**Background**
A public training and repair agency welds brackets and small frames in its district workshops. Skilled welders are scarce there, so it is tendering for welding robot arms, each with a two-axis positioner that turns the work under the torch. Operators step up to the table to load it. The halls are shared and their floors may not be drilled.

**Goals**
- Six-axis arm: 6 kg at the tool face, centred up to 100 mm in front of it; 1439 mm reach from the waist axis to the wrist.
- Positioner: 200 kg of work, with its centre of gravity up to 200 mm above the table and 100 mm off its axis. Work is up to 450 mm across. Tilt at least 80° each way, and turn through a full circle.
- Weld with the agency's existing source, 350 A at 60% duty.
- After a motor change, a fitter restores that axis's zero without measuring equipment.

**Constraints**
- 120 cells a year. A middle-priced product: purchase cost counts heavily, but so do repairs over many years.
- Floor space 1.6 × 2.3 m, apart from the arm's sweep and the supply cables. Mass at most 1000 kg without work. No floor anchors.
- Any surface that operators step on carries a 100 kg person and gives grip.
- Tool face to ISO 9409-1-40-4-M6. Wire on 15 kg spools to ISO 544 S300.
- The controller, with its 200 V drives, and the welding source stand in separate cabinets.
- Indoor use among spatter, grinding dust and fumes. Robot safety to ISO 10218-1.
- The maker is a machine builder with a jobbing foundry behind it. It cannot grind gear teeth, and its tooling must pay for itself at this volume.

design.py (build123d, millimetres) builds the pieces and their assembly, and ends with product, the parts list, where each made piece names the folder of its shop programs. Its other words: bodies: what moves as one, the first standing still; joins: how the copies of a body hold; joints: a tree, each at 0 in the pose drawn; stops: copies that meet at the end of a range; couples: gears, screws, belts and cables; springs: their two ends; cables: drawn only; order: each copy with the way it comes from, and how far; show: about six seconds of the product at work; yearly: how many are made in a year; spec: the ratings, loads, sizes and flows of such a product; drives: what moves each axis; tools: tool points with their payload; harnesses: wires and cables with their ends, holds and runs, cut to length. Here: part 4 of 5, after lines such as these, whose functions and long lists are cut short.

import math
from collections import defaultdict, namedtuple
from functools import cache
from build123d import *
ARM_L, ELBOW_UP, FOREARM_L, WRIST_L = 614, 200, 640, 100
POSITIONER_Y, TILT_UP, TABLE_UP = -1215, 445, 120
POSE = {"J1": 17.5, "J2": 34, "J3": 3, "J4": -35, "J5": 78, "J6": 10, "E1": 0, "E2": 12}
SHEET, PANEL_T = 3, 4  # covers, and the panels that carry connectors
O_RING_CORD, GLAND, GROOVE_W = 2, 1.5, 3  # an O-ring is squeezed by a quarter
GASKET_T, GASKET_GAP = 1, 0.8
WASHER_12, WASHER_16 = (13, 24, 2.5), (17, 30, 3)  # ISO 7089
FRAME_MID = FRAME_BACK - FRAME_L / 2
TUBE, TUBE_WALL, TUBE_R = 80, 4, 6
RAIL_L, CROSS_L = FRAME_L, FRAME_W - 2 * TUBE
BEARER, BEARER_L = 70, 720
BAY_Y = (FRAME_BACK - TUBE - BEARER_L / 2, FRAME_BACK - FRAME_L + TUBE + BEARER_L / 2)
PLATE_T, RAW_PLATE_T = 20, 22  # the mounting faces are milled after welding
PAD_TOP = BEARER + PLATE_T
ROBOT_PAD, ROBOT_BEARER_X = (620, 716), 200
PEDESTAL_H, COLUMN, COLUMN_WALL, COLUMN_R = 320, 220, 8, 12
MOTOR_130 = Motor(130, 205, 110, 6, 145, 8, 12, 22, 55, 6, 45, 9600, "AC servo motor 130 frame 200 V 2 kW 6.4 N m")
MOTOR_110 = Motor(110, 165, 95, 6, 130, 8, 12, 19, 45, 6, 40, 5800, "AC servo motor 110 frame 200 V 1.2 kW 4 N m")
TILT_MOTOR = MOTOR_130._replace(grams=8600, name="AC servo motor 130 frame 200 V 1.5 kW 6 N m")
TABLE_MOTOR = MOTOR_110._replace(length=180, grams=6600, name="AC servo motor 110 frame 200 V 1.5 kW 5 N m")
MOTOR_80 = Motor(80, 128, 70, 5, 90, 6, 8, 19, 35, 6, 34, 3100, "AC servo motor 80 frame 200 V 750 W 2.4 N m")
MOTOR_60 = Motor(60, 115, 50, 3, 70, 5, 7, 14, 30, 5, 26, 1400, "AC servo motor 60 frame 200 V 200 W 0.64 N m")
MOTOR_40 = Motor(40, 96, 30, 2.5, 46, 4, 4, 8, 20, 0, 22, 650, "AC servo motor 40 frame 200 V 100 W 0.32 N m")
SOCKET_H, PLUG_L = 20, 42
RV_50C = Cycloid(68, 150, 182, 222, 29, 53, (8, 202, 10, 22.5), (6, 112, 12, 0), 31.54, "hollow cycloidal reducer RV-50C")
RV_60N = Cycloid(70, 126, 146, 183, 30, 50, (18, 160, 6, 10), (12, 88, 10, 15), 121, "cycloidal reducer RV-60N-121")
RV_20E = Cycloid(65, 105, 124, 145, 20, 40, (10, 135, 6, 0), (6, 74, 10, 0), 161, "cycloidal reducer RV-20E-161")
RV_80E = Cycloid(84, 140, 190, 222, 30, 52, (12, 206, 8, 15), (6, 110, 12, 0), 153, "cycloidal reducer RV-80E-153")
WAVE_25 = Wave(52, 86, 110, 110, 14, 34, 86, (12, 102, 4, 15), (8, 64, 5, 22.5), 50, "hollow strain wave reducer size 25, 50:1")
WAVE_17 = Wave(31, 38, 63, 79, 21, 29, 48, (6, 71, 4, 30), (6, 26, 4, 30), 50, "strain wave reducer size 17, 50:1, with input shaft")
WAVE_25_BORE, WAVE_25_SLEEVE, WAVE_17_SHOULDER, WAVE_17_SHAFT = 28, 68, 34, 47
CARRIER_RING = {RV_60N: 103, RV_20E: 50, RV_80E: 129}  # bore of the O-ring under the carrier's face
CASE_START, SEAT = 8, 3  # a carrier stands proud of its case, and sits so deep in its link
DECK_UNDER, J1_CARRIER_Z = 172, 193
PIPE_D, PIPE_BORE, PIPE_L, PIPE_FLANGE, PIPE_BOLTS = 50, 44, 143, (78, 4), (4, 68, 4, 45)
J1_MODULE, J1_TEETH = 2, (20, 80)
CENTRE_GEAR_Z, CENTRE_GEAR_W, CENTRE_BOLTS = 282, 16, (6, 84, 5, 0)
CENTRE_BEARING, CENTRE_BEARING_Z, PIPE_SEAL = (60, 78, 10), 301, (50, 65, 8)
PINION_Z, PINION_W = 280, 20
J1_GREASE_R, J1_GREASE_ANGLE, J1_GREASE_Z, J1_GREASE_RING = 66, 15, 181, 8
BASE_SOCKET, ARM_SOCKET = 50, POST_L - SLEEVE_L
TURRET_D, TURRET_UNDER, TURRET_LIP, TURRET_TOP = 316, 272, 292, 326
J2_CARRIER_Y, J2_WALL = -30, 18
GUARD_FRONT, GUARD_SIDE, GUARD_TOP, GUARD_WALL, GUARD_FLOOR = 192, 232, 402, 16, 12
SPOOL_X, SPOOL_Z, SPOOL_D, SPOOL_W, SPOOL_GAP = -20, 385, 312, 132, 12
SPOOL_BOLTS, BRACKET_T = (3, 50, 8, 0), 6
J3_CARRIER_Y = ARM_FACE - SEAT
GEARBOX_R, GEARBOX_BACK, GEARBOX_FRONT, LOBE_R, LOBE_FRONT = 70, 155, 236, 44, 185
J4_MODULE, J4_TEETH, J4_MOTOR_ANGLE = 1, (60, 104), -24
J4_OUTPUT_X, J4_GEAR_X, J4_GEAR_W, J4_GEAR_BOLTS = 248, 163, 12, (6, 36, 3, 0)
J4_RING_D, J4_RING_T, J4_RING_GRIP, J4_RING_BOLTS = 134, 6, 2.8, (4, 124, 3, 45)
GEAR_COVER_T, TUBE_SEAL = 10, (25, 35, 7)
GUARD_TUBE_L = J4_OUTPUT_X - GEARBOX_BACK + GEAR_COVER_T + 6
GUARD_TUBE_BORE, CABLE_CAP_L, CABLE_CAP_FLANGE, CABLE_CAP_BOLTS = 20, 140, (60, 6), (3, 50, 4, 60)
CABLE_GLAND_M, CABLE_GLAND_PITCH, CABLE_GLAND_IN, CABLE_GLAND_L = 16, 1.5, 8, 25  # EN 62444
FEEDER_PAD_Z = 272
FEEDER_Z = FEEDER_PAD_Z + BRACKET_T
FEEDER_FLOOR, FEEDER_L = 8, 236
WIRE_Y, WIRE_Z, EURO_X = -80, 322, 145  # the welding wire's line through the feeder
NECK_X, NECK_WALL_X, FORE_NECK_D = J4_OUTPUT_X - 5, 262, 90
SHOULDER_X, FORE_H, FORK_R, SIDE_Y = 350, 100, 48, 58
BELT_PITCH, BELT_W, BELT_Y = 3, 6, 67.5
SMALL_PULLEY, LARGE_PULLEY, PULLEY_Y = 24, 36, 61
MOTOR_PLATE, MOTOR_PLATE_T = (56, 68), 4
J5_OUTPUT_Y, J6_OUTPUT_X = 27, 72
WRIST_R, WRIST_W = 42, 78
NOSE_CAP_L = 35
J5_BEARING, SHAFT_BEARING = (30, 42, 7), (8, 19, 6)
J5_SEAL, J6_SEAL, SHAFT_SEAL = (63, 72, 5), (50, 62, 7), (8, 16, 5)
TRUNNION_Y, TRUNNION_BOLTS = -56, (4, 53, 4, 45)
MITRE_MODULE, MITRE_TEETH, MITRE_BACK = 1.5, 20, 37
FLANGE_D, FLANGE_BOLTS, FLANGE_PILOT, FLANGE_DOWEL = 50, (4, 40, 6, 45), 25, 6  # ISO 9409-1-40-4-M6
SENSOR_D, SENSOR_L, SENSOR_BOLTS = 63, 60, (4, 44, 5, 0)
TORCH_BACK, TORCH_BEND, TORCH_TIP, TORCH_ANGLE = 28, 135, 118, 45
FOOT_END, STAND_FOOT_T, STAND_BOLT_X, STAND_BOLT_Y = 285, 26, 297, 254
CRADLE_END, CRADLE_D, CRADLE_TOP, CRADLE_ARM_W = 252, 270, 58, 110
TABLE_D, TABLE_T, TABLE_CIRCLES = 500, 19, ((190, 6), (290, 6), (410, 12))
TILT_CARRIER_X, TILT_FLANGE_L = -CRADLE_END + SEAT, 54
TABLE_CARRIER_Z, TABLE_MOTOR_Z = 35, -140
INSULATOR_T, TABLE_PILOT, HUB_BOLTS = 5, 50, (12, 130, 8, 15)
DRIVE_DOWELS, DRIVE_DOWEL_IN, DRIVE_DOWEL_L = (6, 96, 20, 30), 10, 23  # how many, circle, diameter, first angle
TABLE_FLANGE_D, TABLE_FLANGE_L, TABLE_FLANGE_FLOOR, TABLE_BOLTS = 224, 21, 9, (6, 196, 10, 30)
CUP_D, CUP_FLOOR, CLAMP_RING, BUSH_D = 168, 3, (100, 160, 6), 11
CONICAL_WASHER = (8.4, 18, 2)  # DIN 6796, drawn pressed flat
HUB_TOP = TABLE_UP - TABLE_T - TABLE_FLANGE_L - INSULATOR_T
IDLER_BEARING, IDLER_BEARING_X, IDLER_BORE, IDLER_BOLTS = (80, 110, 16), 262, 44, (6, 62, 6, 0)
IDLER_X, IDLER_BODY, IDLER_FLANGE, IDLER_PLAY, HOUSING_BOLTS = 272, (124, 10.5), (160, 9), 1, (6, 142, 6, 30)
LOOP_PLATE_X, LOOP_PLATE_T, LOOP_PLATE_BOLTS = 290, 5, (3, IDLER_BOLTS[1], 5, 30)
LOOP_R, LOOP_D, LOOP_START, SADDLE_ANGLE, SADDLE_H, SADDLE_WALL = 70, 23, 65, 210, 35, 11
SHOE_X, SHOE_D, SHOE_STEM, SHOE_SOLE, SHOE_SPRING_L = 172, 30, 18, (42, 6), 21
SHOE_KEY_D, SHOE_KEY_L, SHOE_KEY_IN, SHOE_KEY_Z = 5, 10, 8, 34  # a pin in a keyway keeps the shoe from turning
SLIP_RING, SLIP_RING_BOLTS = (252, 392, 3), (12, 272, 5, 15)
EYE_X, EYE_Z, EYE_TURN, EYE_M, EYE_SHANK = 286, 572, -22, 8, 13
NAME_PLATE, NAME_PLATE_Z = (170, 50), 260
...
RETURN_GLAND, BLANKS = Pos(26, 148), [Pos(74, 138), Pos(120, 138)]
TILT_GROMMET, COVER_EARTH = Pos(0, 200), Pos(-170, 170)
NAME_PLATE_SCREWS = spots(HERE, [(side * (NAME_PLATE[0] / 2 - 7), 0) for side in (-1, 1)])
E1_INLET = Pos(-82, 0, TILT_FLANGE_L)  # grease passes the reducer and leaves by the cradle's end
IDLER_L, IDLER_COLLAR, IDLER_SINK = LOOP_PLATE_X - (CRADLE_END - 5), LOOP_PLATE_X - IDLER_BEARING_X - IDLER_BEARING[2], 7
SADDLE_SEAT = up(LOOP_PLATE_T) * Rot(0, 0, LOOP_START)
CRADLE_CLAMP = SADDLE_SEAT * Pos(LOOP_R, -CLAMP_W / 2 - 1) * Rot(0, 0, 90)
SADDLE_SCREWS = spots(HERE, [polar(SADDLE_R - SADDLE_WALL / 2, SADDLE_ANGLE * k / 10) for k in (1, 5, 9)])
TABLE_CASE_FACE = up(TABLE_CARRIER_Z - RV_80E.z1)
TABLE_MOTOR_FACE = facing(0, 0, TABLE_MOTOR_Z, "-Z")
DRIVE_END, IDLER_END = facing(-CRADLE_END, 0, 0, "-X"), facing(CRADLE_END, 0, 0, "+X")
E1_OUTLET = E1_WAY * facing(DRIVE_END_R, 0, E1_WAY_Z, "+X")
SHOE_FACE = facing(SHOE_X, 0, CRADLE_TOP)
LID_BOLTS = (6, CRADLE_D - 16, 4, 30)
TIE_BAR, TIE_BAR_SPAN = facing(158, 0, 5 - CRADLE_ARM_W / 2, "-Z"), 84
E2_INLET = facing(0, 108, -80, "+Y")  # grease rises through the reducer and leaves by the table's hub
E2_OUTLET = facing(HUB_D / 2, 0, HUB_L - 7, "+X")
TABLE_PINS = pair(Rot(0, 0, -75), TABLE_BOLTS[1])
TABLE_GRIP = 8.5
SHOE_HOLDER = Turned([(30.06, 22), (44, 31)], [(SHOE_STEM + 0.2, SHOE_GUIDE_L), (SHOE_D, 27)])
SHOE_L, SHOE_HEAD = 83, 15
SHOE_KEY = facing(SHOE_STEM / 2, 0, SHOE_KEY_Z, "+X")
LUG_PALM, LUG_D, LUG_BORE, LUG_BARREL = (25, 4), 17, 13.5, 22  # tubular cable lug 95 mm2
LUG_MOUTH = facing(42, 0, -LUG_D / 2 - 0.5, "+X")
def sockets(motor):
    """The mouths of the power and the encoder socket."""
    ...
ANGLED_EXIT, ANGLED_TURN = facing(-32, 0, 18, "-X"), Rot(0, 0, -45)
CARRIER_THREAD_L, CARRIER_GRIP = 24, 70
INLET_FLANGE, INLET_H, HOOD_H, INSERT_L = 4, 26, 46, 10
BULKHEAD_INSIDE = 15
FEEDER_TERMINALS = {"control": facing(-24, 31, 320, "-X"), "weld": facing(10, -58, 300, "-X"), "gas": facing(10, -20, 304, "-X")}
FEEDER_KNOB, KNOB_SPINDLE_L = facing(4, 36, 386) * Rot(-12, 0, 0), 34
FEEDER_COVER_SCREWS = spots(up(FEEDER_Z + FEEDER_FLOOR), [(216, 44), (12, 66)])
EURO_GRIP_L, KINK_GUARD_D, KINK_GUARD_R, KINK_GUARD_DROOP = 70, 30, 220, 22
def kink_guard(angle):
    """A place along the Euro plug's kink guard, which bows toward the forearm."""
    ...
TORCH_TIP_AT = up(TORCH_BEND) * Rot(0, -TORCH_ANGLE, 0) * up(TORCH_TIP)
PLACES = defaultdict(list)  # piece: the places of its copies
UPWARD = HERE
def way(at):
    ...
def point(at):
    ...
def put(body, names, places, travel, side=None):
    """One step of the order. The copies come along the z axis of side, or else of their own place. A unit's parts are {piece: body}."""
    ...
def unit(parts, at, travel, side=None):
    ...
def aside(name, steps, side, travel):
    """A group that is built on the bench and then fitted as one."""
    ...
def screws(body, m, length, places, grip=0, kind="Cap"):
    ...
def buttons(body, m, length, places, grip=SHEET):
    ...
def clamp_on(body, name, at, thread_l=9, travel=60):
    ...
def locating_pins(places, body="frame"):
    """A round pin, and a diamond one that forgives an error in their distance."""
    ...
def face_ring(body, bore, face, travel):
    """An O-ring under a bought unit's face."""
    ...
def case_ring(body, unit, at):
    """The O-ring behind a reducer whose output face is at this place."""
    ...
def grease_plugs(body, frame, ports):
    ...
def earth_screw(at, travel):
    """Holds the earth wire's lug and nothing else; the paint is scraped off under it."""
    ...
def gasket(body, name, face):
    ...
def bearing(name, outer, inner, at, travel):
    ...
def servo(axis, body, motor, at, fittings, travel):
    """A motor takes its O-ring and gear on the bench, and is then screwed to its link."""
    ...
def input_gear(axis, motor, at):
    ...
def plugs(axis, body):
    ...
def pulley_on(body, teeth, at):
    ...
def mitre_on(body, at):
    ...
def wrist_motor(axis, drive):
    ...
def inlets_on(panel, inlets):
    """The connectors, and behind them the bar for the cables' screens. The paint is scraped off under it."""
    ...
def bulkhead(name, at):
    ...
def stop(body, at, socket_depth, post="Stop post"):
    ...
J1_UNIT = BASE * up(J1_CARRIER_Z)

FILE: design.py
J1_CASE = TURRET * up(J1_CARRIER_Z)
J2_UNIT = TURRET * J2_CARRIER_FACE
J2_CASE = ARM * facing(0, J2_CARRIER_Y, 0, "-Y")
J3_UNIT = ARM * facing(0, J3_CARRIER_Y, ARM_L, "+Y")
J3_CASE = ELBOW * facing(0, J3_CARRIER_Y, 0, "+Y")
J4_UNIT = FOREARM * facing(J4_OUTPUT_X, 0, 0, "-X")
J4_CASE = ELBOW * facing(J4_OUTPUT_X, 0, ELBOW_UP, "-X")
J5_UNIT = WRIST * J5_OUTPUT_FACE
J5_CASE = FOREARM * Pos(FOREARM_L, 0) * J5_OUTPUT_FACE
J6_UNIT = TOOL * up(J6_OUTPUT_X - WRIST_L) * FLIP
J6_CASE = WRIST * facing(J6_OUTPUT_X, 0, 0, "-X")
E1_UNIT = CRADLE * facing(TILT_CARRIER_X, 0, 0, "-X")
E1_CASE = STAND * facing(TILT_CARRIER_X, 0, TILT_UP, "-X")
E2_UNIT = TABLE * up(TABLE_CARRIER_Z) * FLIP
E2_CASE = CRADLE * up(TABLE_CARRIER_Z) * FLIP
GEAR_COVER = ELBOW * GEAR_COVER_FACE
CABLE_CAP_AT = GEAR_COVER * CABLE_CAP_SEAT
J3_TIE_POST = ELBOW * up(FEEDER_PAD_Z) * PLATE_TIE_POST * FLIP
EURO_PLUG_AT = ELBOW * facing(EURO_X, WIRE_Y, WIRE_Z, "+X") * Rot(0, 0, -12)
MOTORS = {
    "J1": (MOTOR_110, TURRET * J1_MOTOR_FACE * Rot(0, 0, 90)),
    "J2": (MOTOR_130, TURRET * J2_MOTOR_FACE * Rot(0, 0, 180)),
    "J3": (MOTOR_80, ELBOW * J3_MOTOR_FACE * Rot(0, 0, -90)),
    "J4": (MOTOR_60, GEAR_COVER * LOBE * up(GEAR_COVER_T) * Rot(0, 0, -90)),
    "J5": (MOTOR_40, FOREARM * J5_DRIVE * up(-MOTOR_PLATE_T) * FLIP * Rot(0, 0, 180)),
    "J6": (MOTOR_40, FOREARM * J6_DRIVE * up(-MOTOR_PLATE_T) * FLIP * Rot(0, 0, 180)),
    "E1": (TILT_MOTOR, E1_CASE * up(RV_80E.z1 + TILT_FLANGE_L) * Rot(0, 0, 90)),
    "E2": (TABLE_MOTOR, CRADLE * TABLE_MOTOR_FACE),
}
PLUGGED = {"J1": "turret", "J2": "turret", "J3": "elbow", "E1": "frame", "E2": "cradle"}  # the motors with circular plugs
J1_SLEEVE = J1_CASE * Rot(0, 0, 180 / J1_TEETH[1])  # half a pitch round, to mesh
J4_GENERATOR = J4_CASE * Rot(0, 0, 180 / J4_TEETH[1] - J4_MOTOR_ANGLE)
J4_ROTOR = MOTORS["J4"][1] * Rot(0, 0, -J4_MOTOR_ANGLE)
J4_PINION_AT = J4_ROTOR * FLIP * up(J4_GEAR_X - 1 - J4_PINION_HUB - GEARBOX_BACK + GEAR_COVER_T)
TRUNNION = FOREARM * facing(FOREARM_L, TRUNNION_Y, 0, "+Y")
MITRE_AXIS = FOREARM * facing(FOREARM_L, 0, 0, "-Y") * Rot(0, 0, -POSE["J5"])
PANEL_AT = BASE * PANEL_FACE * up(GASKET_GAP) * Rot(0, 0, 180)
PANEL_OUT = PANEL_AT * up(PANEL_T)
BOARD_AT = PANEL_AT * BATTERY_BOX * FLIP * up(SPACER_L)
NEAR_COVER = STAND * NEAR_FACE * up(PANEL_T)
LOOP_PLATE = CRADLE * facing(LOOP_PLATE_X, 0, 0, "+X")
PANEL_BOND, COVER_BOND = (at * FLIP * Rot(0, 0, 90) for at in (PANEL_AT * PANEL_EARTH, STAND * NEAR_FACE * COVER_EARTH))
SHOE_AT = CRADLE * Pos(SHOE_X, 0, TABLE_UP - TABLE_T - SLIP_RING[2] - SHOE_L)
SHOE_SPRING_AT = SHOE_AT * up(SHOE_L - SHOE_HEAD - SHOE_SPRING_L)
SHOE_TRAVEL = TABLE_UP - TABLE_T - SLIP_RING[2] - SHOE_SOLE[1] - CRADLE_TOP - SHOE_HOLDER.steps[1][1]
TABLE_TOP = TABLE * up(TABLE_UP)
WORK_AT = TABLE_TOP * Pos(*polar(TABLE_CIRCLES[1][0] / 2, 60)) * Rot(0, 0, 100)
ANGLE_AT = TABLE_TOP * Pos(*polar(TABLE_CIRCLES[2][0] / 2, 150)) * Rot(0, 0, 65)
ALONG_X, ALONG_Y = facing(0, 0, 0, "+X"), facing(0, 0, 0, "+Y")


def together(*steps):
    """Parts of one unit that stand at different angles go in at one step."""
    return [{**steps[0][0], "put": [copy for step in steps for copy in step[0]["put"]]}]


def cycloid(axis, case, case_at, carrier, carrier_at, travel):
    """A cycloidal reducer, with its main seal pressed in first."""
    steps = together(put(case, f"{axis} reducer case", case_at, 100), put(carrier, f"{axis} reducer carrier", carrier_at, 100))
    steps += put(case, f"{axis} main seal", case_at * up(CASE_START), -30)
    return aside(f"{axis} reducer", steps, case_at if travel > 0 else case_at * FLIP, abs(travel))


def strain_wave(axis, parts, travel):
    return together(*[put(body, f"{axis} {name}", at, travel) for name, (body, at) in zip(("reducer case", "reducer output", "wave generator"), parts)])


def floor_frame_steps():
    steps = put("frame", "Rail", Pos(-RAIL_X, FRAME_MID, TUBE / 2) * ALONG_Y, 100, UPWARD)
    steps += put("frame", "Cross tube", [Pos(0, y + side * (BEARER_L + TUBE) / 2, TUBE / 2) * ALONG_X for y in BAY_Y for side in (1, -1)], 100, UPWARD)
    steps += put("frame", "Rail", Pos(RAIL_X, FRAME_MID, TUBE / 2) * ALONG_Y, 100, UPWARD)
    bays = zip((ROBOT_BEARER_X, STAND_BOLT_X), BAY_Y)
    steps += put("frame", "Bearer", [Pos(side * x, y, BEARER / 2) * ALONG_Y for x, y in bays for side in (-1, 1)], 100, UPWARD)
    steps += put("frame", "Deck rib", DECK_RIBS, 100, UPWARD)
    for turn_by in (0, 180):
        end = Pos(0, FRAME_MID) * Rot(0, 0, turn_by)
        steps += put("frame", "Rail cap", [end * facing(x, -RAIL_L / 2, TUBE / 2, "-Y") for x in (-RAIL_X, RAIL_X)], 20)
    steps += put("frame", "Robot pad", Pos(0, BAY_Y[0], BEARER), 50)
    steps += put("frame", "Positioner pad", each(POSITIONER_PADS, up(BEARER)), 50)
    steps += put("frame", "Rear deck", up(TUBE), 50) + put("frame", "Front deck", up(TUBE), 50)
    steps += locating_pins(each(up(PAD_TOP), PEDESTAL_DOWELS)) + locating_pins(each(STAND, STAND_DOWELS))
    pedestal = (put("frame", "Pedestal foot", up(PAD_TOP), 50) + put("frame", "Pedestal column", up(PAD_TOP + PEDESTAL_H / 2), 50)
                + put("frame", "Pedestal head", BASE * up(-PLATE_T), 50) + locating_pins(each(BASE, DOWELS)))
    return steps + aside("pedestal", pedestal, UPWARD, 50) + screws("frame", 16, 40, each(up(PAD_TOP), FOOT_HOLES))


def waist_steps():
    gear = J1_SLEEVE * up(CENTRE_GEAR_Z - J1_CARRIER_Z)
    reducer = together(put("turret", "J1 reducer case", J1_CASE, 100), put("frame", "J1 reducer carrier", J1_UNIT, 100),
                       put("J1 centre gear", "J1 centre sleeve", J1_SLEEVE, 100))
    reducer += put("turret", "J1 main seal", J1_CASE * up(CASE_START), -30)
    reducer += put("J1 centre gear", "Centre gear", gear, 30) + screws("J1 centre gear", 5, 20, ring(gear, CENTRE_BOLTS), CENTRE_GEAR_W - 6)
    reducer += bearing("Centre bearing", "turret", "J1 centre gear", TURRET * up(CENTRE_BEARING_Z), 30)
    base = put("frame", "Base", BASE, 100) + stop("frame", BASE * J1_STOP, BASE_SOCKET) + earth_screw(BASE * BASE_EARTH, 200)
    base += screws("frame", 10, 10, BASE * J1_INLET, -1, "Set") + face_ring("frame", J1_GREASE_RING, J1_UNIT * J1_GREASE_WAY, 90)
    base += put("frame", "Carrier dowel", J1_UNIT * CARRIER_DOWEL * up(-10), 100) + put("frame", "Foot washer", each(BASE, FOOT_SEATS), 260)
    pipe = J1_UNIT * up(-PIPE_FLANGE[1])
    waist = (put("turret", "Turret", TURRET, 100)
             + put("turret", "Pipe seal", TURRET * up(PIPE_SEAL_Z + PIPE_SEAL[2]) * FLIP, 100)
             + grease_plugs("turret", TURRET, [J1_OUTLET, J2_INLET]) + case_ring("turret", RV_50C, J1_CASE)
             + aside("J1 reducer", reducer, FLIP, 120)
             + screws("turret", 10, 45, ring(TURRET * J1_CASE_FACE, RV_50C.case_bolts), RV_50C.z1 - RV_50C.z0)
             + put("frame", f"O-ring {PIPE_D}", J1_UNIT * up(O_RING_CORD / 2), -20)
             + put("frame", "Cable pipe", pipe, -160) + screws("frame", 4, 10, ring(pipe * FLIP, PIPE_BOLTS))
             + aside("base", base, FLIP, 120)
             + put("frame", "Carrier washer", each(BASE, J1_CARRIER_SCREWS), 220)
             + put("frame", "Cap screw M12x45", each(BASE * up(-WASHER_12[2]), J1_CARRIER_SCREWS), 220))
    at = MOTORS["J1"][1]
    pinion = at * up(PINION_Z - TURRET_TOP)
    bolts = each(BASE * up(WASHER_16[2]), FOOT_SEATS)
    return (aside("waist", waist, UPWARD, 60) + put("frame", "Cap screw M16x45", bolts[:2], 340)
            + [{"put": screws("frame", 16, 45, bolts[2:])[0]["put"], "path": [[0, 0, 50], [0, -200, 0]]}]
            + clamp_on("turret", "Harness clamp", TURRET * TURRET_CLAMPS[0])
            + clamp_on("turret", "Harness clamp", TURRET * TURRET_CLAMPS[1])
            + clamp_on("turret", "Branch clamp", TURRET * BRANCH_CLAMP)
            + servo("J1", "turret", MOTOR_110, at, put("J1 rotor", "J1 pinion", pinion, -70) + put("J1 rotor", "Pinion nut", pinion * FLIP, 25), 100))


def shoulder_steps():
    arm = put("upper arm", "Upper arm", ARM, 100) + case_ring("upper arm", RV_60N, J2_CASE) + face_ring("upper arm", CARRIER_RING[RV_20E], J3_UNIT, 30)
    arm += grease_plugs("upper arm", ARM, [J2_OUTLET, J3_OUTLET])
    for at in ARM_STOPS:
        arm += stop("upper arm", ARM * at, ARM_SOCKET)
    at = MOTORS["J2"][1]
    return (put("turret", "Motor guard", TURRET, 220, at) + screws("turret", 8, 30, each(TURRET, GUARD_SCREWS), GUARD_GRIP)
            + face_ring("turret", CARRIER_RING[RV_60N], J2_UNIT, 70) + cycloid("J2", "upper arm", J2_CASE, "turret", J2_UNIT, 120)
            + screws("turret", 10, 35, each(TURRET, J2_CARRIER_SCREWS))
            + aside("upper arm", arm, J2_CASE, 220)
            + screws("upper arm", 6, 50, ring(ARM * J2_RECESS_FLOOR, RV_60N.case_bolts))
            + put("upper arm", "Shoulder cover", ARM * J2_COVER_FACE, 30) + buttons("upper arm", 4, 10, ring(ARM * J2_COVER_FACE, J2_COVER_BOLTS))
            + servo("J2", "turret", MOTOR_130, at, input_gear("J2", MOTOR_130, at), 340))


def elbow_steps():
    gear = J4_GENERATOR * up(J4_OUTPUT_X - J4_GEAR_X) * FLIP
    motor = MOTORS["J4"][1]
    round_pin, diamond_pin = each(GEAR_COVER * up(-10), GEAR_COVER_DOWELS)
    *cover_screws, under_socket = each(GEAR_COVER, GEAR_COVER_SCREWS)
    drive = (put("elbow", "Gear cover", GEAR_COVER, 30) + grease_plugs("elbow", GEAR_COVER, J4_PORTS)
             + put("elbow", "Tube seal", GEAR_COVER * up(GEAR_COVER_T) * FLIP, -20)
             + together(put("elbow", "J4 motor", motor, 50), put("J4 rotor", "J4 rotor", J4_ROTOR, 50))
             + screws("elbow", 5, 16, motor_bolts(motor, MOTOR_60), MOTOR_60.flange)
             + put("J4 rotor", "J4 pinion", J4_PINION_AT, 40) + screws("J4 rotor", 4, 8, J4_PINION_AT * J4_PINION_SCREW, kind="Set"))
    housing = (put("elbow", "Elbow housing", ELBOW, 100) + grease_plugs("elbow", ELBOW, [J3_INLET])
               + put("elbow", "Cover dowel", round_pin, 30) + put("elbow", "Cover diamond pin", diamond_pin, 30)
               + case_ring("elbow", RV_20E, J3_CASE) + case_ring("elbow", WAVE_25, J4_CASE)
               + cycloid("J3", "elbow", J3_CASE, "upper arm", J3_UNIT, -80)
               + screws("elbow", 6, 35, ring(ELBOW * J3_CASE_FACE, RV_20E.case_bolts), RV_20E.z1 - RV_20E.z0)
               + strain_wave("J4", (("elbow", J4_CASE), ("forearm", J4_UNIT), ("J4 gear", J4_GENERATOR)), -90)
               + screws("elbow", 4, 30, ring(ELBOW * J4_CASE_FACE, WAVE_25.case_bolts), WAVE_25.z1 - WAVE_25.z0)
               + put("elbow", "J4 cover ring", ELBOW * J4_RIM, 30) + screws("elbow", 3, 12, ring(ELBOW * J4_RIM, J4_RING_BOLTS), J4_RING_GRIP)
               + put("J4 gear", "J4 gear", gear, -60)
               + put("J4 gear", "Cap screw M3x12", ring(J4_GENERATOR * up(WAVE_25_SLEEVE + 6), J4_GEAR_BOLTS), 100)
               + aside("J4 drive", drive, GEAR_COVER, 60)
               + screws("elbow", 4, 20, under_socket, GEAR_COVER_T) + screws("elbow", 4, 20, cover_screws, GEAR_COVER_T)
               + put("forearm", f"O-ring {WAVE_25_BORE}", J4_UNIT * up(SEAT + O_RING_CORD / 2), -20)
               + put("forearm", "Guard tube", J4_UNIT, -180) + put("forearm", "Tube bush", J4_UNIT * up(-TUBE_BUSH_FLANGE), -20)
               + put("forearm", "Tube bush", J4_UNIT * up(GUARD_TUBE_L + TUBE_BUSH_FLANGE) * FLIP, -20)
               + put("elbow", "Cable cap", CABLE_CAP_AT, 30) + screws("elbow", 4, 12, ring(CABLE_CAP_AT, CABLE_CAP_BOLTS), CABLE_CAP_FLANGE[1])
               + put("elbow", "Cable gland", CABLE_CAP_AT * up(CABLE_CAP_L), 20))
    at = MOTORS["J3"][1]
    return (aside("elbow", housing, J3_CASE, 120)
            + screws("upper arm", 10, 45, ring(ARM * J3_RECESS_FLOOR, RV_20E.carrier_bolts))
            + put("upper arm", "Elbow cover", ARM * J3_COVER_FACE, 30) + buttons("upper arm", 4, 10, ring(ARM * J3_COVER_FACE, J3_COVER_BOLTS))
            + servo("J3", "elbow", MOTOR_80, at, input_gear("J3", MOTOR_80, at), 250)
            + put("elbow", "Conduit bracket", ELBOW * OUTRIGGER, 60) + screws("elbow", 6, 16, each(ELBOW * OUTRIGGER, OUTRIGGER_SCREWS), BENT_T))


def wrist_steps():
    nose, cap = WRIST * NOSE_FACE, WRIST * NOSE_FACE * up(WAVE_17.z1 - WAVE_17.z0)
    twist = strain_wave("J6", (("wrist", J6_CASE), ("flange", J6_UNIT), ("J6 generator", J6_CASE)), 50)
    twist += put("J6 generator", "Mitre shim", J6_CASE * up(WAVE_17_SHOULDER), 20) + mitre_on("J6 generator", WRIST * ALONG_X)
    wrist = (put("wrist", "Wrist housing", WRIST, 50) + put("wrist", "J5 seal", WRIST * WRIST_LEFT * FLIP, -20)
             + case_ring("wrist", WAVE_17, J6_CASE) + aside("J6 reducer", twist, nose, 60)
             + put("wrist", "Nose cap", cap, 40) + screws("wrist", 4, 50, ring(cap, WAVE_17.case_bolts), NOSE_CAP_L)
             + put("wrist", "J6 seal", cap * up(NOSE_CAP_L) * FLIP, -20)
             + put("flange", "Tool flange", TOOL * up(-FLANGE_L), 40) + screws("flange", 4, 20, ring(TOOL * up(-16), WAVE_17.output_bolts)))
    inner_bearing = TRUNNION * up(-MITRE_BACK - SHAFT_BEARING[2] - TRUNNION_Y)
    trunnion = (put("forearm", "Wrist trunnion", TRUNNION, 30) + put("forearm", "Shaft seal", inner_bearing * up(-SHAFT_SEAL[2]), 25)
                + bearing("Shaft bearing", "forearm", "mitre shaft", TRUNNION, -20)
                + bearing("Shaft bearing", "forearm", "mitre shaft", inner_bearing, 25)
                + bearing("J5 bearing", "wrist", "forearm", TRUNNION * up(-WRIST_W / 2 - TRUNNION_Y), 20)
                + put("mitre shaft", "Mitre shaft", MITRE_AXIS * up(-MITRE_SHAFT_Y) * FLIP, -50) + mitre_on("mitre shaft", MITRE_AXIS))
    left, right = FOREARM * J5_DRIVE, FOREARM * J6_DRIVE
    steps = (put("forearm", "Forearm", FOREARM, 40, FOREARM * ALONG_X)
             + put("forearm", "Cap screw M5x25", ring(FOREARM * facing(NECK_WALL_X, 0, 0, "+X"), WAVE_25.output_bolts), 470)
             + put("forearm", "Tie post", FOREARM * NECK_TIE_POST, 470)
             + put("forearm", "Fork cover", FOREARM * CROTCH_FACE, 160) + buttons("forearm", 3, 8, each(FOREARM * CROTCH_FACE, CROTCH_SCREWS), 1.5)
             + aside("wrist housing", wrist[:2] + grease_plugs("wrist", WRIST, WRIST_PORTS), FOREARM * ALONG_X, 120)
             + strain_wave("J5", (("forearm", J5_CASE), ("wrist", J5_UNIT), ("J5 generator", J5_CASE)), 50)
             + screws("forearm", 4, 14, ring(FOREARM * J5_CASE_FACE, WAVE_17.case_bolts), WAVE_17.z1 - WAVE_17.z0)
             + put("wrist", "Cap screw M4x14", each(WRIST, J5_SCREW_SEATS), 110)
             + wrist[2:]
             + aside("wrist trunnion", trunnion, MITRE_AXIS, 70) + screws("forearm", 4, 14, ring(TRUNNION * FLIP, TRUNNION_BOLTS))
             + screws("forearm", 6, 6, FOREARM * J5_ZERO_HOLE, kind="Set")
             + pulley_on("J5 generator", LARGE_PULLEY, J5_CASE * up(PULLEY_Y - J5_OUTPUT_Y))
             + pulley_on("mitre shaft", SMALL_PULLEY, MITRE_AXIS * up(PULLEY_Y))
             + wrist_motor("J5", left) + wrist_motor("J6", right))
    for axis, drive in (("J5", left), ("J6", right)):
        steps += [{"put": put("forearm", f"{axis} belt", drive * up(BELT_Y - SIDE_Y), 30)[0]["put"], "in_place": "wound"}]
    return steps

def positioner_steps():
    hub = TABLE * up(TABLE_CARRIER_Z - SEAT)
    spindle = (cycloid("E2", "cradle", E2_CASE, "table", E2_UNIT, 50)[0]["steps"]
               + aside("table hub", put("table", "Table hub", hub, 30) + face_ring("table", CARRIER_RING[RV_80E], E2_UNIT, 20), hub, 30)
               + screws("table", 12, 90, ring(E2_UNIT, RV_80E.carrier_bolts), CARRIER_GRIP) + grease_plugs("table", hub, [E2_OUTLET]))
    collector = (put("shoe", "Collector shoe", SHOE_AT, 100) + put("cradle", "Shoe spring", SHOE_SPRING_AT, -80)
                 + put("shoe", "Key pin", SHOE_AT * SHOE_KEY * up(-SHOE_KEY_IN), 20))
    at = MOTORS["E2"][1]
    cradle = (put("cradle", "Cradle", CRADLE, 50) + grease_plugs("cradle", CRADLE, [E2_INLET, E1_OUTLET])
              + face_ring("cradle", CARRIER_RING[RV_80E], E1_UNIT, 20) + case_ring("cradle", RV_80E, E2_CASE)
              + aside("table spindle", spindle, CRADLE, 140)
              + put("cradle", "Cap screw M8x40", ring(CRADLE * TABLE_CASE_FACE * up(RV_80E.z1 - RV_80E.z0), RV_80E.case_bolts), 140)
              + put("cradle", "Cradle lid", CRADLE * up(CRADLE_TOP), 60) + buttons("cradle", 4, 10, ring(CRADLE * up(CRADLE_TOP), LID_BOLTS))
              + servo("E2", "cradle", TABLE_MOTOR, at, input_gear("E2", TABLE_MOTOR, at), 150)
              + put("cradle", "Shoe holder", CRADLE * SHOE_FACE * up(-SHOE_HOLDER.steps[0][1]), 40)
              + aside("collector", collector, SHOE_AT, 100))
    idler, trunnion = STAND * IDLER_FACE, CRADLE * IDLER_END * up(-5)
    flange, at = E1_CASE * up(RV_80E.z1), MOTORS["E1"][1]
    motor_flange = put("frame", "Tilt motor flange", flange, 70) + case_ring("frame", RV_80E, E1_CASE) + grease_plugs("frame", flange, [E1_INLET])
    journal = (put("cradle", "Idler trunnion", trunnion, 50)
               + bearing("Idler bearing", "frame", "cradle", idler * up(IDLER_BEARING_X - IDLER_X), -50))
    return (put("frame", "Positioner frame", STAND, 50) + screws("frame", 16, 45, each(STAND, STAND_FEET), STAND_FOOT_T)
            + put("frame", "Eye bolt", each(each(STAND, EYES), Rot(0, 0, EYE_TURN)), 30) + earth_screw(STAND * STAND_EARTH, 20)
            + stop("frame", STAND * E1_STOP, ARM_SOCKET, "Tilt stop post") + aside("cradle", cradle, UPWARD, 500)
            + cycloid("E1", "frame", E1_CASE, "cradle", E1_UNIT, 120)
            + screws("cradle", 12, 90, ring(E1_UNIT, RV_80E.carrier_bolts), CARRIER_GRIP)
            + aside("tilt motor flange", motor_flange, flange, 70) + screws("frame", 8, 90, ring(flange, RV_80E.case_bolts), TILT_FLANGE_L)
            + servo("E1", "frame", TILT_MOTOR, at, input_gear("E1", TILT_MOTOR, at), 120)
            + aside("idler trunnion", journal, trunnion, 110) + screws("cradle", 6, 50, ring(trunnion, IDLER_BOLTS), IDLER_L - IDLER_SINK)
            + put("frame", "Idler housing", idler * up(-IDLER_BODY[1]), 100) + screws("frame", 6, 20, ring(idler, HOUSING_BOLTS), IDLER_FLANGE[1]))


def table_steps():
    hub, table = TABLE * up(HUB_TOP), TABLE * up(TABLE_UP - TABLE_T)
    flange = hub * up(INSULATOR_T)
    cup = flange * up(TABLE_FLANGE_FLOOR)
    washers = ring(cup * up(CUP_FLOOR + CLAMP_RING[2]), HUB_BOLTS)
    top = (put("table", "Table", table, 30) + put("table", "Slip ring", table * FLIP, 20)
           + buttons("table", 5, 10, ring(table * FLIP, SLIP_RING_BOLTS), SLIP_RING[2]))
    return (put("table", "Drive dowel", ring(hub * up(-DRIVE_DOWEL_IN), DRIVE_DOWELS), 30) + put("table", "Table insulator", hub * up(-5), 30)
            + put("table", "Table flange", flange, 30) + locating_pins(each(table, TABLE_PINS), "table")
            + put("table", "Insulating bush", ring(flange, HUB_BOLTS), 30) + put("table", "Insulating cup", cup, 30)
            + put("table", "Clamp ring", cup * up(CUP_FLOOR), 30)
            + put("table", "Conical washer", washers, 30) + screws("table", 8, 35, washers, CONICAL_WASHER[2])
            + aside("table top", top, table, 80) + screws("table", 10, 25, ring(table, TABLE_BOLTS), TABLE_GRIP))


def torch_steps():
    holder = TOOL * up(SENSOR_L)
    torch = together(unit({"Torch body": "flange", "Torch neck": "flange"}, TORCH, 100),
                     unit({"Gas nozzle": "flange", "Contact tip": "flange"}, TORCH * TORCH_TIP_AT, 100))
    torch += put("flange", "Torch holder", holder, -100) + screws("flange", 6, 30, holder * JAW_SCREW)
    return (put("flange", "Collision sensor", TOOL, 20) + put("flange", "Cap screw M6x20", ring(TOOL * up(10), FLANGE_BOLTS), 70)
            + aside("torch", torch, TOOL, 20) + screws("flange", 5, 20, ring(holder, SENSOR_BOLTS), HOLDER_GRIP))


def feeder_steps():
    return (put("elbow", "Feeder plate", ELBOW * up(FEEDER_PAD_Z), 30) + screws("elbow", 8, 20, each(ELBOW, FEEDER_PAD_SCREWS), BRACKET_T)
            + put("elbow", "Tie post", J3_TIE_POST, 20)
            + put("elbow", "Feeder", ELBOW, 40) + put("elbow", "Cap screw M6x14", each(ELBOW * up(FEEDER_Z + FEEDER_FLOOR), FEEDER_SCREWS), 120)
            + put("elbow", "Feeder cover", ELBOW, 130) + put("elbow", "Button screw M4x10", each(ELBOW * up(3), FEEDER_COVER_SCREWS), 160)
            + put("elbow", "Feeder knob", ELBOW * FEEDER_KNOB, 60)
            + put("elbow", "Euro plug", EURO_PLUG_AT, 30))


def spool_steps():
    spool = TURRET * SPOOL_FACE
    return (put("turret", "Spool bracket", TURRET * facing(0, GUARD_SIDE + BRACKET_T, 0, "-Y"), -30)
            + screws("turret", 8, 20, each(TURRET, SPOOL_BRACKET_SCREWS), BRACKET_T)
            + put("turret", "Spool case", spool, 30) + screws("turret", 8, 20, ring(spool * FLIP, SPOOL_BOLTS), BRACKET_T)
            + put("turret", "Wire spool", spool * up(SPOOL_GAP + 12), 130) + put("turret", "Spool lid", spool, 50))


def clamp_and_plug_steps():
    steps = clamp_on("upper arm", "Harness clamp", ARM * ARM_CLAMP)
    saddle = LOOP_PLATE * SADDLE_SEAT
    steps += put("cradle", "Loop plate", LOOP_PLATE, 60) + buttons("cradle", 5, 12, ring(LOOP_PLATE, LOOP_PLATE_BOLTS), LOOP_PLATE_T)
    steps += put("cradle", "Cable saddle", saddle, 60) + screws("cradle", 4, 40, each(saddle, SADDLE_SCREWS), SADDLE_H)
    steps += clamp_on("frame", "Return clamp", STAND * STAND_CLAMP) + clamp_on("cradle", "Return clamp", LOOP_PLATE * CRADLE_CLAMP, LOOP_PLATE_T)
    for at in (ELBOW * OUTRIGGER * ELBOW_CLAMP, ELBOW * up(FEEDER_PAD_Z) * PLATE_CLAMP * FLIP):
        steps += clamp_on("elbow", "Harness clamp", at, BRACKET_T)
    steps += put("shoe", "Cable lug", SHOE_AT, -100) + put("shoe", "Cap screw M8x20", SHOE_AT * FLIP * up(LUG_PALM[1]), 100)
    steps += put("cradle", "Tie bar", CRADLE * TIE_BAR, 20) + buttons("cradle", 4, 10, pair(CRADLE * TIE_BAR, TIE_BAR_SPAN))
    for axis, body in PLUGGED.items():
        steps += plugs(axis, body)
    for name, mouth in zip(("Angled power plug", "Angled encoder plug"), sockets(MOTOR_60)):
        steps += put("elbow", name, MOTORS["J4"][1] * mouth * ANGLED_TURN, 15)
    return steps + put("elbow", "Feeder plug", ELBOW * FEEDER_TERMINALS["control"], 25)


def cover_steps():
    panel = (put("frame", "Connector panel", PANEL_AT, 30) + inlets_on(PANEL_OUT, BASE_INLETS) + earth_screw(PANEL_BOND, 20)
             + bulkhead("Welding socket", PANEL_OUT * WELD_INLET) + bulkhead("Gas union", PANEL_OUT * GAS_INLET)
             + put("frame", "Board spacer", corners(BOARD_AT * up(-SPACER_L), *BOARD_SCREWS), 20)
             + put("frame", "Battery board", BOARD_AT, 20) + buttons("frame", 3, 6, corners(BOARD_AT, *BOARD_SCREWS), BOARD_T)
             + put("frame", "Battery box", PANEL_OUT * BATTERY_BOX, 30) + screws("frame", 4, 8, pair(PANEL_OUT * BATTERY_BOX, 90), 4))
    steps = clamp_on("frame", "Harness clamp", BASE * BASE_CLAMP, travel=200) + gasket("frame", "Panel gasket", BASE * PANEL_FACE)
    steps += aside("connector panel", panel, PANEL_AT, 60) + buttons("frame", 5, 12, each(PANEL_AT, PANEL_SCREWS), PANEL_T)
    name_plate = NEAR_COVER * Pos(0, NAME_PLATE_Z)
    cover = (put("frame", "Near cover", STAND * NEAR_FACE, 30) + inlets_on(NEAR_COVER, STAND_INLETS) + earth_screw(COVER_BOND, 20)
             + bulkhead("Welding socket", NEAR_COVER * RETURN_GLAND) + screws("frame", 6, 12, each(NEAR_COVER, BLANKS))
             + put("frame", "Nut", each(each(STAND * NEAR_FACE, BLANKS), FLIP), 20)
             + put("frame", "Name plate", name_plate, 20) + buttons("frame", 3, 6, each(name_plate, NAME_PLATE_SCREWS)))
    steps += put("frame", "Far cover", STAND * FAR_FACE, 30) + buttons("frame", 5, 10, each(STAND * FAR_FACE, FAR_COVER_SCREWS))
    steps += put("frame", "Grommet", STAND * FAR_FACE * TILT_GROMMET * up(-3), 20)
    steps += aside("near cover", cover, NEAR_COVER, 60) + buttons("frame", 5, 12, each(STAND * NEAR_FACE, NEAR_COVER_SCREWS), PANEL_T)
    # Each lever swings on its housing's pins and snaps over the hood's; it is slid on here
    for face, inlets in ((PANEL_OUT, BASE_INLETS), (NEAR_COVER, STAND_INLETS)):
        for size, at in inlets.items():
            steps += put("frame", f"{size.name} hood", face * at, 30) + put("frame", f"{size.name} lever", face * at, 65, HERE)
    for side in each(FOREARM, [LEFT_SIDE, RIGHT_SIDE]):
        steps += gasket("forearm", "Side gasket", side) + put("forearm", "Side cover", side * up(GASKET_GAP), 40)
        steps += screws("forearm", 4, 16, each(side, SIDE_COVER_SCREWS), 8 + GASKET_GAP)
    return steps


def work_steps():
    return (put("table", "Test angle", ANGLE_AT, 20) + screws("table", 10, 20, ANGLE_AT, 5)
            + put("table", "Fixture post", WORK_AT, 20) + put("table", "Workpiece", WORK_AT * up(WORK_UP), 20)
            + put("table", "Cap screw M10x60", WORK_AT * up(WORK_UP + WORK_WALL), 200))


# Screws and plugs are set with medium threadlocker, which also seals the holes that open into a grease bath.
# Gear cover, J4 motor, nose cap and fork cover are bedded on flange sealant
# The screws on earth lugs are drawn seated, without the lug's thickness
ORDER = (floor_frame_steps() + positioner_steps() + table_steps() + work_steps() + waist_steps() + shoulder_steps() + elbow_steps()
         + feeder_steps() + clamp_and_plug_steps() + wrist_steps() + cover_steps() + spool_steps() + torch_steps())


# The controller and the welding source stand in cabinets of their own. Supply rails:
#   200 V 3~   eight servo drives: J2 11 A, E1 and E2 8 A, J1 6 A, J3 4 A, J4 1.6 A, J5 and J6 1 A; up to three times that at peak
#   24 V 8 A   a relay output for each brake (0.3 to 0.8 A), each behind a 1.6 A fuse of its own
#   24 V 0.1 A the current-limited safety input that reads the torch's collision sensor
#   5 V        the drives' encoder ports (RS-485), limited to 0.3 A each; 3.6 V from the battery box keeps J1 to J6 counting,
#              the cabinet's battery E1 and E2
#   24 V 5 A   the welding source's feeder port: motor 3.8 A; gas valve (0.3 A) and encoder are fused at 1 A
#   350 A      welding current at 60% duty, which is 270 A r.m.s.; it returns through table, slip ring, collector shoe and return cable
# Each rail has its breaker or fuse in its cabinet. Every motor, the base, the positioner's frame and both connector plates have
# an earth core of their own to the bar on the power connector's frame, whose PE contacts close first and open last.
# Each encoder cable's screen ends on a screen bar on the earthed connector plate, and on the frame pin of its motor or the feeder.
# The screens of the cables from the cabinet are clamped all round in their hoods' glands.
# The stop button on the pendant opens the cabinet's two contactors, which cuts the drives and lets every brake close.
MOTOR_AMPS = {"J1": 6, "J2": 11, "J3": 4, "J4": 1.6, "J5": 1, "J6": 1, "E1": 8, "E2": 8}
MOTOR_CORES = (("U", "red"), ("V", "white"), ("W", "black"), ("PE", "green-yellow"), ("BRAKE+", "brown"), ("BRAKE-", "blue"))
# Their pins at the motor. The leading earth contact, which is bonded to the shell, is the third of a 6-pole M23 power insert
# and the last of an M12 power insert (IEC 61076-2-111, code M).
M23_PINS, M12_PINS, MINI_FIT_PINS = (1, 2, 6, 3, 4, 5), (1, 2, 3, 6, 4, 5), (1, 2, 3, 4, 5, 6)
ENCODER_CORES = (("5V", "red"), ("0V", "black"), ("D+", "blue"), ("D-", "violet"), ("BAT", "brown"), ("GND", "white"))
FEEDER_WIRES = (("MOTOR+", "AWG18 PTFE red", 3.8), ("MOTOR-", "AWG18 PTFE black", 3.8), ("VALVE+", "AWG22 PTFE brown", 0.3), ("VALVE-", "AWG22 PTFE blue", 0.3))
FEEDER_CORES = (("5V", "red"), ("0V", "black"), ("A", "blue"), ("B", "violet"), ("CRASH+", "brown"), ("CRASH-", "white"))
PAIRS = {"kind": "6x0.14 screened torsion robot cable, twisted pairs and drain wire", "d": 4.6}  # a grade for 720 degrees a metre each way
# A welding lead is five thin, fine-stranded cores, which bear a joint's twist. At each end they share one crimp barrel.
WELD_AMPS, WELD_CORES, WELD_CORE = 270, 5, "16 mm2 silicone black"


def socket(on, by, at, **more):
    return {"on": on, "by": by, "at": point(at), "out": way(at), "row": way(at * ALONG_X), **more}


def insert(on, at, pins, screens=0, **more):
    """The pins S1 and so on are the terminals of the screen bar beside it."""
    places = {str(pin): Pos(4.6 * (k % 6 - 2.5), 7 * (k // 6 - 3), -INSERT_L) for k, pin in enumerate(pins)}
    places |= {f"S{k + 1}": SCREEN_BAR * Pos(0, 7 * (k - screens // 2), -PANEL_T - SCREEN_BAR_H) for k in range(screens)}
    return socket(on, "spring", at * up(-INSERT_L) * FLIP, fitted_in_place=True, **more, pins={pin: point(at * place) for pin, place in places.items()})


def inserts(number, face, inlets, screens):
    """Power pins 1 to 9 are the 40 A contacts, for the large motors' phases. The others carry 3.8 A at most."""
    power_pins = [*range(1, 39), *[f"PE{k}" for k in range(1, 9)]]
    return {"power": insert(f"{SIZE_16B.name} housing-{number}", face * inlets[SIZE_16B], power_pins, amps=40),
            "signal": insert(f"{SIZE_10B.name} housing-{number}", face * inlets[SIZE_10B], range(1, 43), screens, amps=10)}


def stud(on, by, at):
    return socket(on, by, at * FLIP * up(BULKHEAD_INSIDE))


def crimp_barrel(on, at, **more):
    return socket(on, "ferrule", at, **more, pins={str(k): point(core) for k, core in enumerate(ring(at, (WELD_CORES, 14, 0, 0)), 1)})


def earth(on, at):
    return socket(on, "ring M6", at * ALONG_X, row=way(at))


def motor_ends(axis):
    motor, at = MOTORS[axis]
    power, signal = (at * mouth for mouth in sockets(motor))
    on = f"{axis} motor-1"
    if motor is MOTOR_40:
        return {f"{axis} power": socket(on, "Mini-Fit 2x3", power, fitted_in_place=True),
                f"{axis} encoder": socket(on, "Micro-Fit 2x4", signal, fitted_in_place=True)}
    if motor is MOTOR_60:
        return {f"{axis} power": socket(on, "M12 power 6", power * ANGLED_TURN * ANGLED_EXIT, drawn="Angled power plug-1", fitted_in_place=True),
                f"{axis} encoder": socket(on, "M12 8", signal * ANGLED_TURN * ANGLED_EXIT, drawn="Angled encoder plug-1", fitted_in_place=True)}
    number, round_plug = list(PLUGGED).index(axis) + 1, {"fitted_in_place": True, "keyed": "axis label on plug and motor"}
    return {f"{axis} power": socket(on, "M23 6", power * up(PLUG_L), drawn=f"Power plug-{number}", **round_plug),
            f"{axis} encoder": socket(on, "M17 7", signal * up(PLUG_L), drawn=f"Encoder plug-{number}", **round_plug)}


def motor_cores(axis, n):
    """Net, pin at the supply, pin at the motor, colour and amps, for a connector's n-th motor."""
    amps = (*[MOTOR_AMPS[axis]] * 3, 0, 0.8, 0.8)
    pins = (3 * n + 1, 3 * n + 2, 3 * n + 3, f"PE{n + 1}", 22 + 2 * n, 23 + 2 * n)
    plug = {MOTOR_40: MINI_FIT_PINS, MOTOR_60: M12_PINS}.get(MOTORS[axis][0], M23_PINS)
    return [["PE" if name == "PE" else f"{axis}_{name}", str(pins[k]), str(plug[k]), colour, amps[k]] for k, (name, colour) in enumerate(MOTOR_CORES)]


def screen(n, pin):
    """The drain wire of a connector's n-th screened cable, from the earthed screen bar to the plug's frame pin."""
    return ["SCREEN", f"S{n + 1}", str(pin), "grey", 0]


def encoder_cable(axis, n):
    shared = {"BAT": f"BAT{axis[1]}", "GND": "GND"}
    cores = [[shared.get(name, f"{axis}_{name}"), str(6 * n + k), str(k), colour, 0.1] for k, (name, colour) in enumerate(ENCODER_CORES, 1)]
    return {**PAIRS, "from": "signal", "to": f"{axis} encoder", "cores": [*cores, screen(n, 7)]}


def clamp(copy):
    name, number = copy.split("-")
    at = PLACES[name][int(number) - 1] * up(CLAMPS[name].up) * ALONG_X
    return {"by": copy, "at": point(at), "along": way(at)}


def hold(at, **more):
    return {"at": point(at), "along": way(at), **more}


def via(frame, *points):
    return [point(frame * Pos(*p)) for p in points]


def run(cover, *stations):
    return {"via": list(stations), **({"cover": cover} if cover else {})}


ARM_AXES = ("J1", "J2", "J3", "J4", "J5", "J6")
BONDS = [["PE", f"power.PE{k}", f"{end}.1", "2.5 mm2 green-yellow"] for k, end in ((7, "earth"), (8, "plate earth"))]
# The cores lie loose and greased where they twist, through J1 and J4. In the open they are in a closed sleeve, on which the glands seal.
ARM_HARNESS = {
    "name": "Arm", "after": "Tie post-2",
    "ends": {
        **inserts(1, PANEL_OUT, BASE_INLETS, len(ARM_AXES) + 1), "board": {"board": "Battery board-1", "ref": "J2"},
        "weld in": crimp_barrel("Welding socket-1", PANEL_OUT * WELD_INLET * FLIP * up(BULKHEAD_INSIDE)),
        "gas in": stud("Gas union-1", "fitting", PANEL_OUT * GAS_INLET),
        "earth": earth("Base-1", BASE * BASE_EARTH), "plate earth": earth("Connector panel-1", PANEL_BOND),
        **{name: end for axis in ARM_AXES for name, end in motor_ends(axis).items()},
        "control": socket("Feeder-1", "M23 12", ELBOW * FEEDER_TERMINALS["control"] * up(PLUG_L), drawn="Feeder plug-1", fitted_in_place=True),
        "weld": crimp_barrel("Feeder-1", ELBOW * FEEDER_TERMINALS["weld"]), "gas": socket("Feeder-1", "fitting", ELBOW * FEEDER_TERMINALS["gas"]),
    },
    "holds": {
        **{name: clamp(f"Harness clamp-{k}") for k, name in enumerate(("turret", "shoulder", "arm", "bracket", "elbow"), 1)},
        "base": {**clamp("Harness clamp-6"), "after": "Harness clamp-6"},
        "waist": hold(TURRET * up(TURRET_TOP + 12)), "motors": clamp("Branch clamp-1"),
        "tube in": hold(CABLE_CAP_AT * up(CABLE_CAP_L + CABLE_GLAND_L - 7), by="Cable gland-1"),
        "J3 tie": hold(J3_TIE_POST * Pos(-10, 0, 68), tie="Tie post-1"),
        "tube out": hold(FOREARM * facing(330, 0, 18.5, "+X"), tie="Tie post-2"),
    },
    "runs": [
        run("braid", "power", 190, *via(BASE, (-200, 66, 50), (-150, 62, 58), (-120, 42, 70)), "base"),
        run("braid", "signal", 205, *via(BASE, (-205, 40, 100), (-155, 66, 92), (-120, 45, 74)), "base"),
        run("braid", "board", 265, *via(BASE, (-210, -55, 35), (-180, 30, 30), (-140, 62, 45), (-118, 40, 66)), "base"),
        run("", "power", 232, *via(BASE, (-215, 78, 120), (-150, 75, 128), (-100, 60, 114)), "earth"),
        run("", "power", 135, *via(BASE, (-240, 60, 35), (-255, 5, 30)), "plate earth"),
        run("sleeve", "weld in", 225, *via(BASE, (-210, -12, 108), (-188, 45, 108), (-148, 72, 95), (-118, 44, 74)), "base"),
        run("", "gas in", 235, *via(BASE, (-212, -15, 42), (-188, 45, 36), (-148, 72, 46), (-118, 44, 66)), "base"),
        run("", "base", 690, *via(BASE, (-104, -55, 62), (-50, -104, 45), (30, -110, 32), (98, -58, 28), (108, 22, 28), (68, 66, 48),
                                  (18, 42, 100), (0, 4, 165), (0, 0, 280)), "waist"),
        run("sleeve", "waist", 120, *via(TURRET, (-4, 20, 368), (-12, 55, 366)), "motors"),
        run("sleeve", "motors", 225, *via(TURRET, (-25, 170, 380), (-75, 178, 420), (-100, 145, 429)), "J1 power"),
        run("", "motors", 260, *via(TURRET, (-25, 175, 390), (-75, 188, 450), (-100, 150, 467)), "J1 encoder"),
        run("sleeve", "motors", 200, *via(TURRET, (-18, 155, 385), (-22, 160, 445)), "J2 power"),
        run("", "motors", 225, *via(TURRET, (-20, 175, 380), (-24, 203, 440)), "J2 encoder"),
        run("sleeve", "waist", 132, *via(TURRET, (-1, -18, 378)), "turret"),
        run("sleeve", "turret", 245, *via(TURRET, (-34, -150, 382), (-42, -192, 345), (-4, -204, 329)), "shoulder"),
        run("sleeve", "shoulder", 448, *via(TURRET, (125, -222, 432), (190, -238, 520), (250, -220, 610)), "arm"),
        run("sleeve", "arm", 492, *via(ARM, (-14, -208, 400), (-42, -225, 530), (-20, -225, 625), (50, -208, 660)), "bracket"),
        run("sleeve", "bracket", 345, *via(ELBOW, (160, -200, 150), (158, -172, 218), (100, -120, 250)), "elbow"),
        run("sleeve", "elbow", 265, *via(ELBOW, (-22, -6, 247), (-72, -18, 264), (-62, -54, 294)), "weld"),
        run("", "elbow", 235, *via(ELBOW, (-20, 0, 250), (-58, 8, 275), (-40, -18, 302)), "gas"),
        run("sleeve", "elbow", 275, *via(ELBOW, (-22, 4, 250), (-85, 28, 254), (-116, 31, 288)), "control"),
        run("sleeve", "elbow", 135, *via(ELBOW, (16, -10, 246)), "J4 power"),
        run("", "elbow", 140, *via(ELBOW, (-2, -2, 244)), "J4 encoder"),
        run("sleeve", "elbow", 180, *via(ELBOW, (-6, -12, 248), (-20, 35, 246), (-16, 66, 228)), "J3 tie"),
        run("sleeve", "J3 tie", 110, "J3 power"), run("", "J3 tie", 115, "J3 encoder"),
        run("sleeve", "elbow", 265, *via(ELBOW, (-5, -35, 238), (-42, -58, 222), (-76, -54, 206), (-86, -24, 200), (-62, -2, 200)), "tube in"),
        run("", "tube in", 357, *via(FOREARM, (80, 0, 0), (165, 0, 0), (255, 0, 0)), "tube out"),
        run("", "tube out", 70, "J6 power"), run("", "tube out", 75, "J6 encoder"),
        run("", "tube out", 170, *via(FOREARM, (400, -8, 30), (445, -10, 27)), "J5 power"),
        run("", "tube out", 175, *via(FOREARM, (400, -22, 30), (440, -29, 25)), "J5 encoder"),
    ],
    "wires": [
        *[[net, f"power.{a}", f"{axis} power.{b}", f"AWG{22 if 'BRAKE' in net else gauge} PTFE 600 V {colour}", amps]
          for k, (axis, gauge) in enumerate(zip(ARM_AXES, (16, 14, 18, 22, 22, 22))) for net, a, b, colour, amps in motor_cores(axis, k)],
        *[[f"FEED_{net}", f"power.{34 + k}", f"control.{k + 1}", wire, amps] for k, (net, wire, amps) in enumerate(FEEDER_WIRES)],
        *[[net, f"board.{2 * k + n}", f"signal.{6 * k + 4 + n}", f"AWG26 PTFE {colour}", 0.01]
          for k in range(6) for n, net, colour in ((1, f"BAT{k + 1}", "brown"), (2, "GND", "white"))],
        *BONDS,
        *[["WELD+", f"weld in.{k + 1}", f"weld.{k + 1}", WELD_CORE, WELD_AMPS / WELD_CORES] for k in range(WELD_CORES)],
    ],
    "cables": [
        *[encoder_cable(axis, k) for k, axis in enumerate(ARM_AXES)],
        {**PAIRS, "from": "signal", "to": "control",
         "cores": [*[[f"FEED_{net}", str(37 + k), str(5 + k), colour, 0.1] for k, (net, colour) in enumerate(FEEDER_CORES)], screen(len(ARM_AXES), 11)]},
        {"kind": "PU hose 6x4", "d": 6, "from": "gas in", "to": "gas"},
    ],
}
BATTERY_LEAD = {
    "name": "Battery lead", "after": "Battery box-1",
    "ends": {"cells": socket("Battery box-1", "lead", PANEL_OUT * BATTERY_BOX * FLIP), "board": {"board": "Battery board-1", "ref": "J1"}},
    "runs": [run("twisted", "cells", 75, *via(BOARD_AT, (0, 0, 12), (0, -14, 28)), "board")],
    "wires": [["CELL", "cells.1", "board.1", "AWG24 red", 0.01], ["GND", "cells.2", "board.2", "AWG24 black", 0.01]],
}
# The welding return and the table motor's leads lie still in the trunnion. Between the two clamps they only bend, and do not twist.
LOOP_X = LOOP_PLATE_X + LOOP_PLATE_T + LOOP_CLAMP.up
POSITIONER_HARNESS = {
    "name": "Positioner", "after": "Grommet-1",
    "ends": {**inserts(2, NEAR_COVER, STAND_INLETS, 2), "plate earth": earth("Near cover-1", COVER_BOND),
             "earth": earth("Positioner frame-1", STAND * STAND_EARTH), **motor_ends("E1"), **motor_ends("E2"),
             "socket": crimp_barrel("Welding socket-2", NEAR_COVER * RETURN_GLAND * FLIP * up(BULKHEAD_INSIDE)),
             "shoe": crimp_barrel("Collector shoe-1", SHOE_AT * LUG_MOUTH, drawn="Cable lug-1")},
    "holds": {
        "fork": hold(STAND * facing(282, -25, 195, "+Y")), "return": hold(STAND * facing(290, 150, 215)),
        "stand": clamp("Return clamp-1"), "loop": clamp("Return clamp-2"), "trunnion": hold(CRADLE * facing(268, 0, 0, "+X")),
        "cradle": hold(CRADLE * TIE_BAR * Pos(12, 0, SHEET / 2), tie="Tie bar-1"),
        "grommet": hold(STAND * FAR_FACE * TILT_GROMMET * up(SHEET / 2), by="Grommet-1"),
    },
    "runs": [
        run("", "power", 145, *via(STAND, (292, -102, 158), (282, -70, 188)), "fork"),
        run("", "signal", 155, *via(STAND, (294, -62, 134), (282, -76, 165), (282, -56, 192)), "fork"),
        run("", "power", 150, *via(STAND, (298, -90, 112), (282, -82, 80)), "earth"),
        run("", "power", 115, *via(STAND, (305, -135, 115), (325, -168, 115)), "plate earth"),
        run("ties", "fork", 215, *via(STAND, (281, 40, 188), (281, 100, 170), (284, 138, 180)), "return"),
        run("", "socket", 195, *via(STAND, (294, 50, 146), (290, 105, 146), (290, 142, 174)), "return"),
        run("braid", "return", 140, *via(STAND, (298, 156, 260), (309, 138, 296)), "stand"),
        run("braid", "stand", 555, *via(STAND, *[(LOOP_X, y, TILT_UP + z) for y, z in (
            (25, -172), (-29, -186), (-80, -170), (-108, -124), (-110, -68), (-99, -14), (-76, 35), (-32, 65))]), "loop"),
        run("braid", "loop", 206, *via(LOOP_PLATE * SADDLE_SEAT, (60, -57, 19), (32, -67, 20), (6, -55, 20), (-6, -28, 18), (-3, -5, 2)), "trunnion"),
        run("", "trunnion", 55, "shoe"),
        run("sleeve", "trunnion", 135, *via(CRADLE, (232, -4, -12), (192, -4, -22)), "cradle"),
        run("sleeve", "cradle", 245, *via(CRADLE, (172, 0, -205)), "E2 power"), run("", "cradle", 290, *via(CRADLE, (178, 8, -235)), "E2 encoder"),
        run("ties", "fork", 900, *via(STAND, (282, 12, 182), (278, 22, 145), (250, 10, 95),
                                      (170, 0, 44), (-170, 0, 44), (-255, 0, 100), (-290, 0, 180)), "grommet"),
        run("", "grommet", 235, *via(STAND, (-450, 0, 215)), "E1 power"), run("", "grommet", 275, *via(STAND, (-490, 0, 215)), "E1 encoder"),
    ],
    "wires": [
        *[[net, f"power.{a}", f"E2 power.{b}", f"AWG{22 if 'BRAKE' in net else 14} PTFE 600 V {colour}", amps] for net, a, b, colour, amps in motor_cores("E2", 1)],
        *BONDS,
        *[["WELD-", f"socket.{k + 1}", f"shoe.{k + 1}", WELD_CORE, WELD_AMPS / WELD_CORES] for k in range(WELD_CORES)],
    ],
    "cables": [{"kind": "6x1.5 robot cable 600 V", "d": 9.4, "from": "power", "to": "E1 power", "cores": motor_cores("E1", 0)},
               encoder_cable("E1", 0), encoder_cable("E2", 1)],
}
# The torch's hose pack. The gas flows round the wire's steel liner in a stiff hose, which carries the loop.
TORCH_CORES = 3
SENSOR_PAIR = {"kind": "2x0.25 robot cable", "d": 3.6, "to": "torch",
               "cores": [["FEED_CRASH+", "A", "A", "brown", 0.1], ["FEED_CRASH-", "B", "B", "white", 0.1]]}

TORCH_CABLE = {
    "name": "Torch cable",
    "ends": {"feeder": socket("Euro plug-1", "mould", EURO_PLUG_AT * kink_guard(KINK_GUARD_DROOP)),
             "torch": socket("Torch body-1", "mould", TORCH * up(-TORCH_BACK) * FLIP)},
    "runs": [run("sleeve", "feeder", 1330, *via(HERE, (200, -976, 1365), (202, -1100, 1280), (236, -1236, 1220), (320, -1358, 1192),
                                                (457, -1402, 1166), (545, -1296, 1132), (495, -1160, 1100), (388, -1060, 1060)), "torch")],
    "wires": [["WELD+", f"feeder.{k + 1}", f"torch.{k + 1}", WELD_CORE, WELD_AMPS / TORCH_CORES] for k in range(TORCH_CORES)],
    "cables": [{"kind": "PA hose 12x8 black", "d": 12, "from": "feeder", "to": "torch"}, {**SENSOR_PAIR, "from": "feeder"}],
}
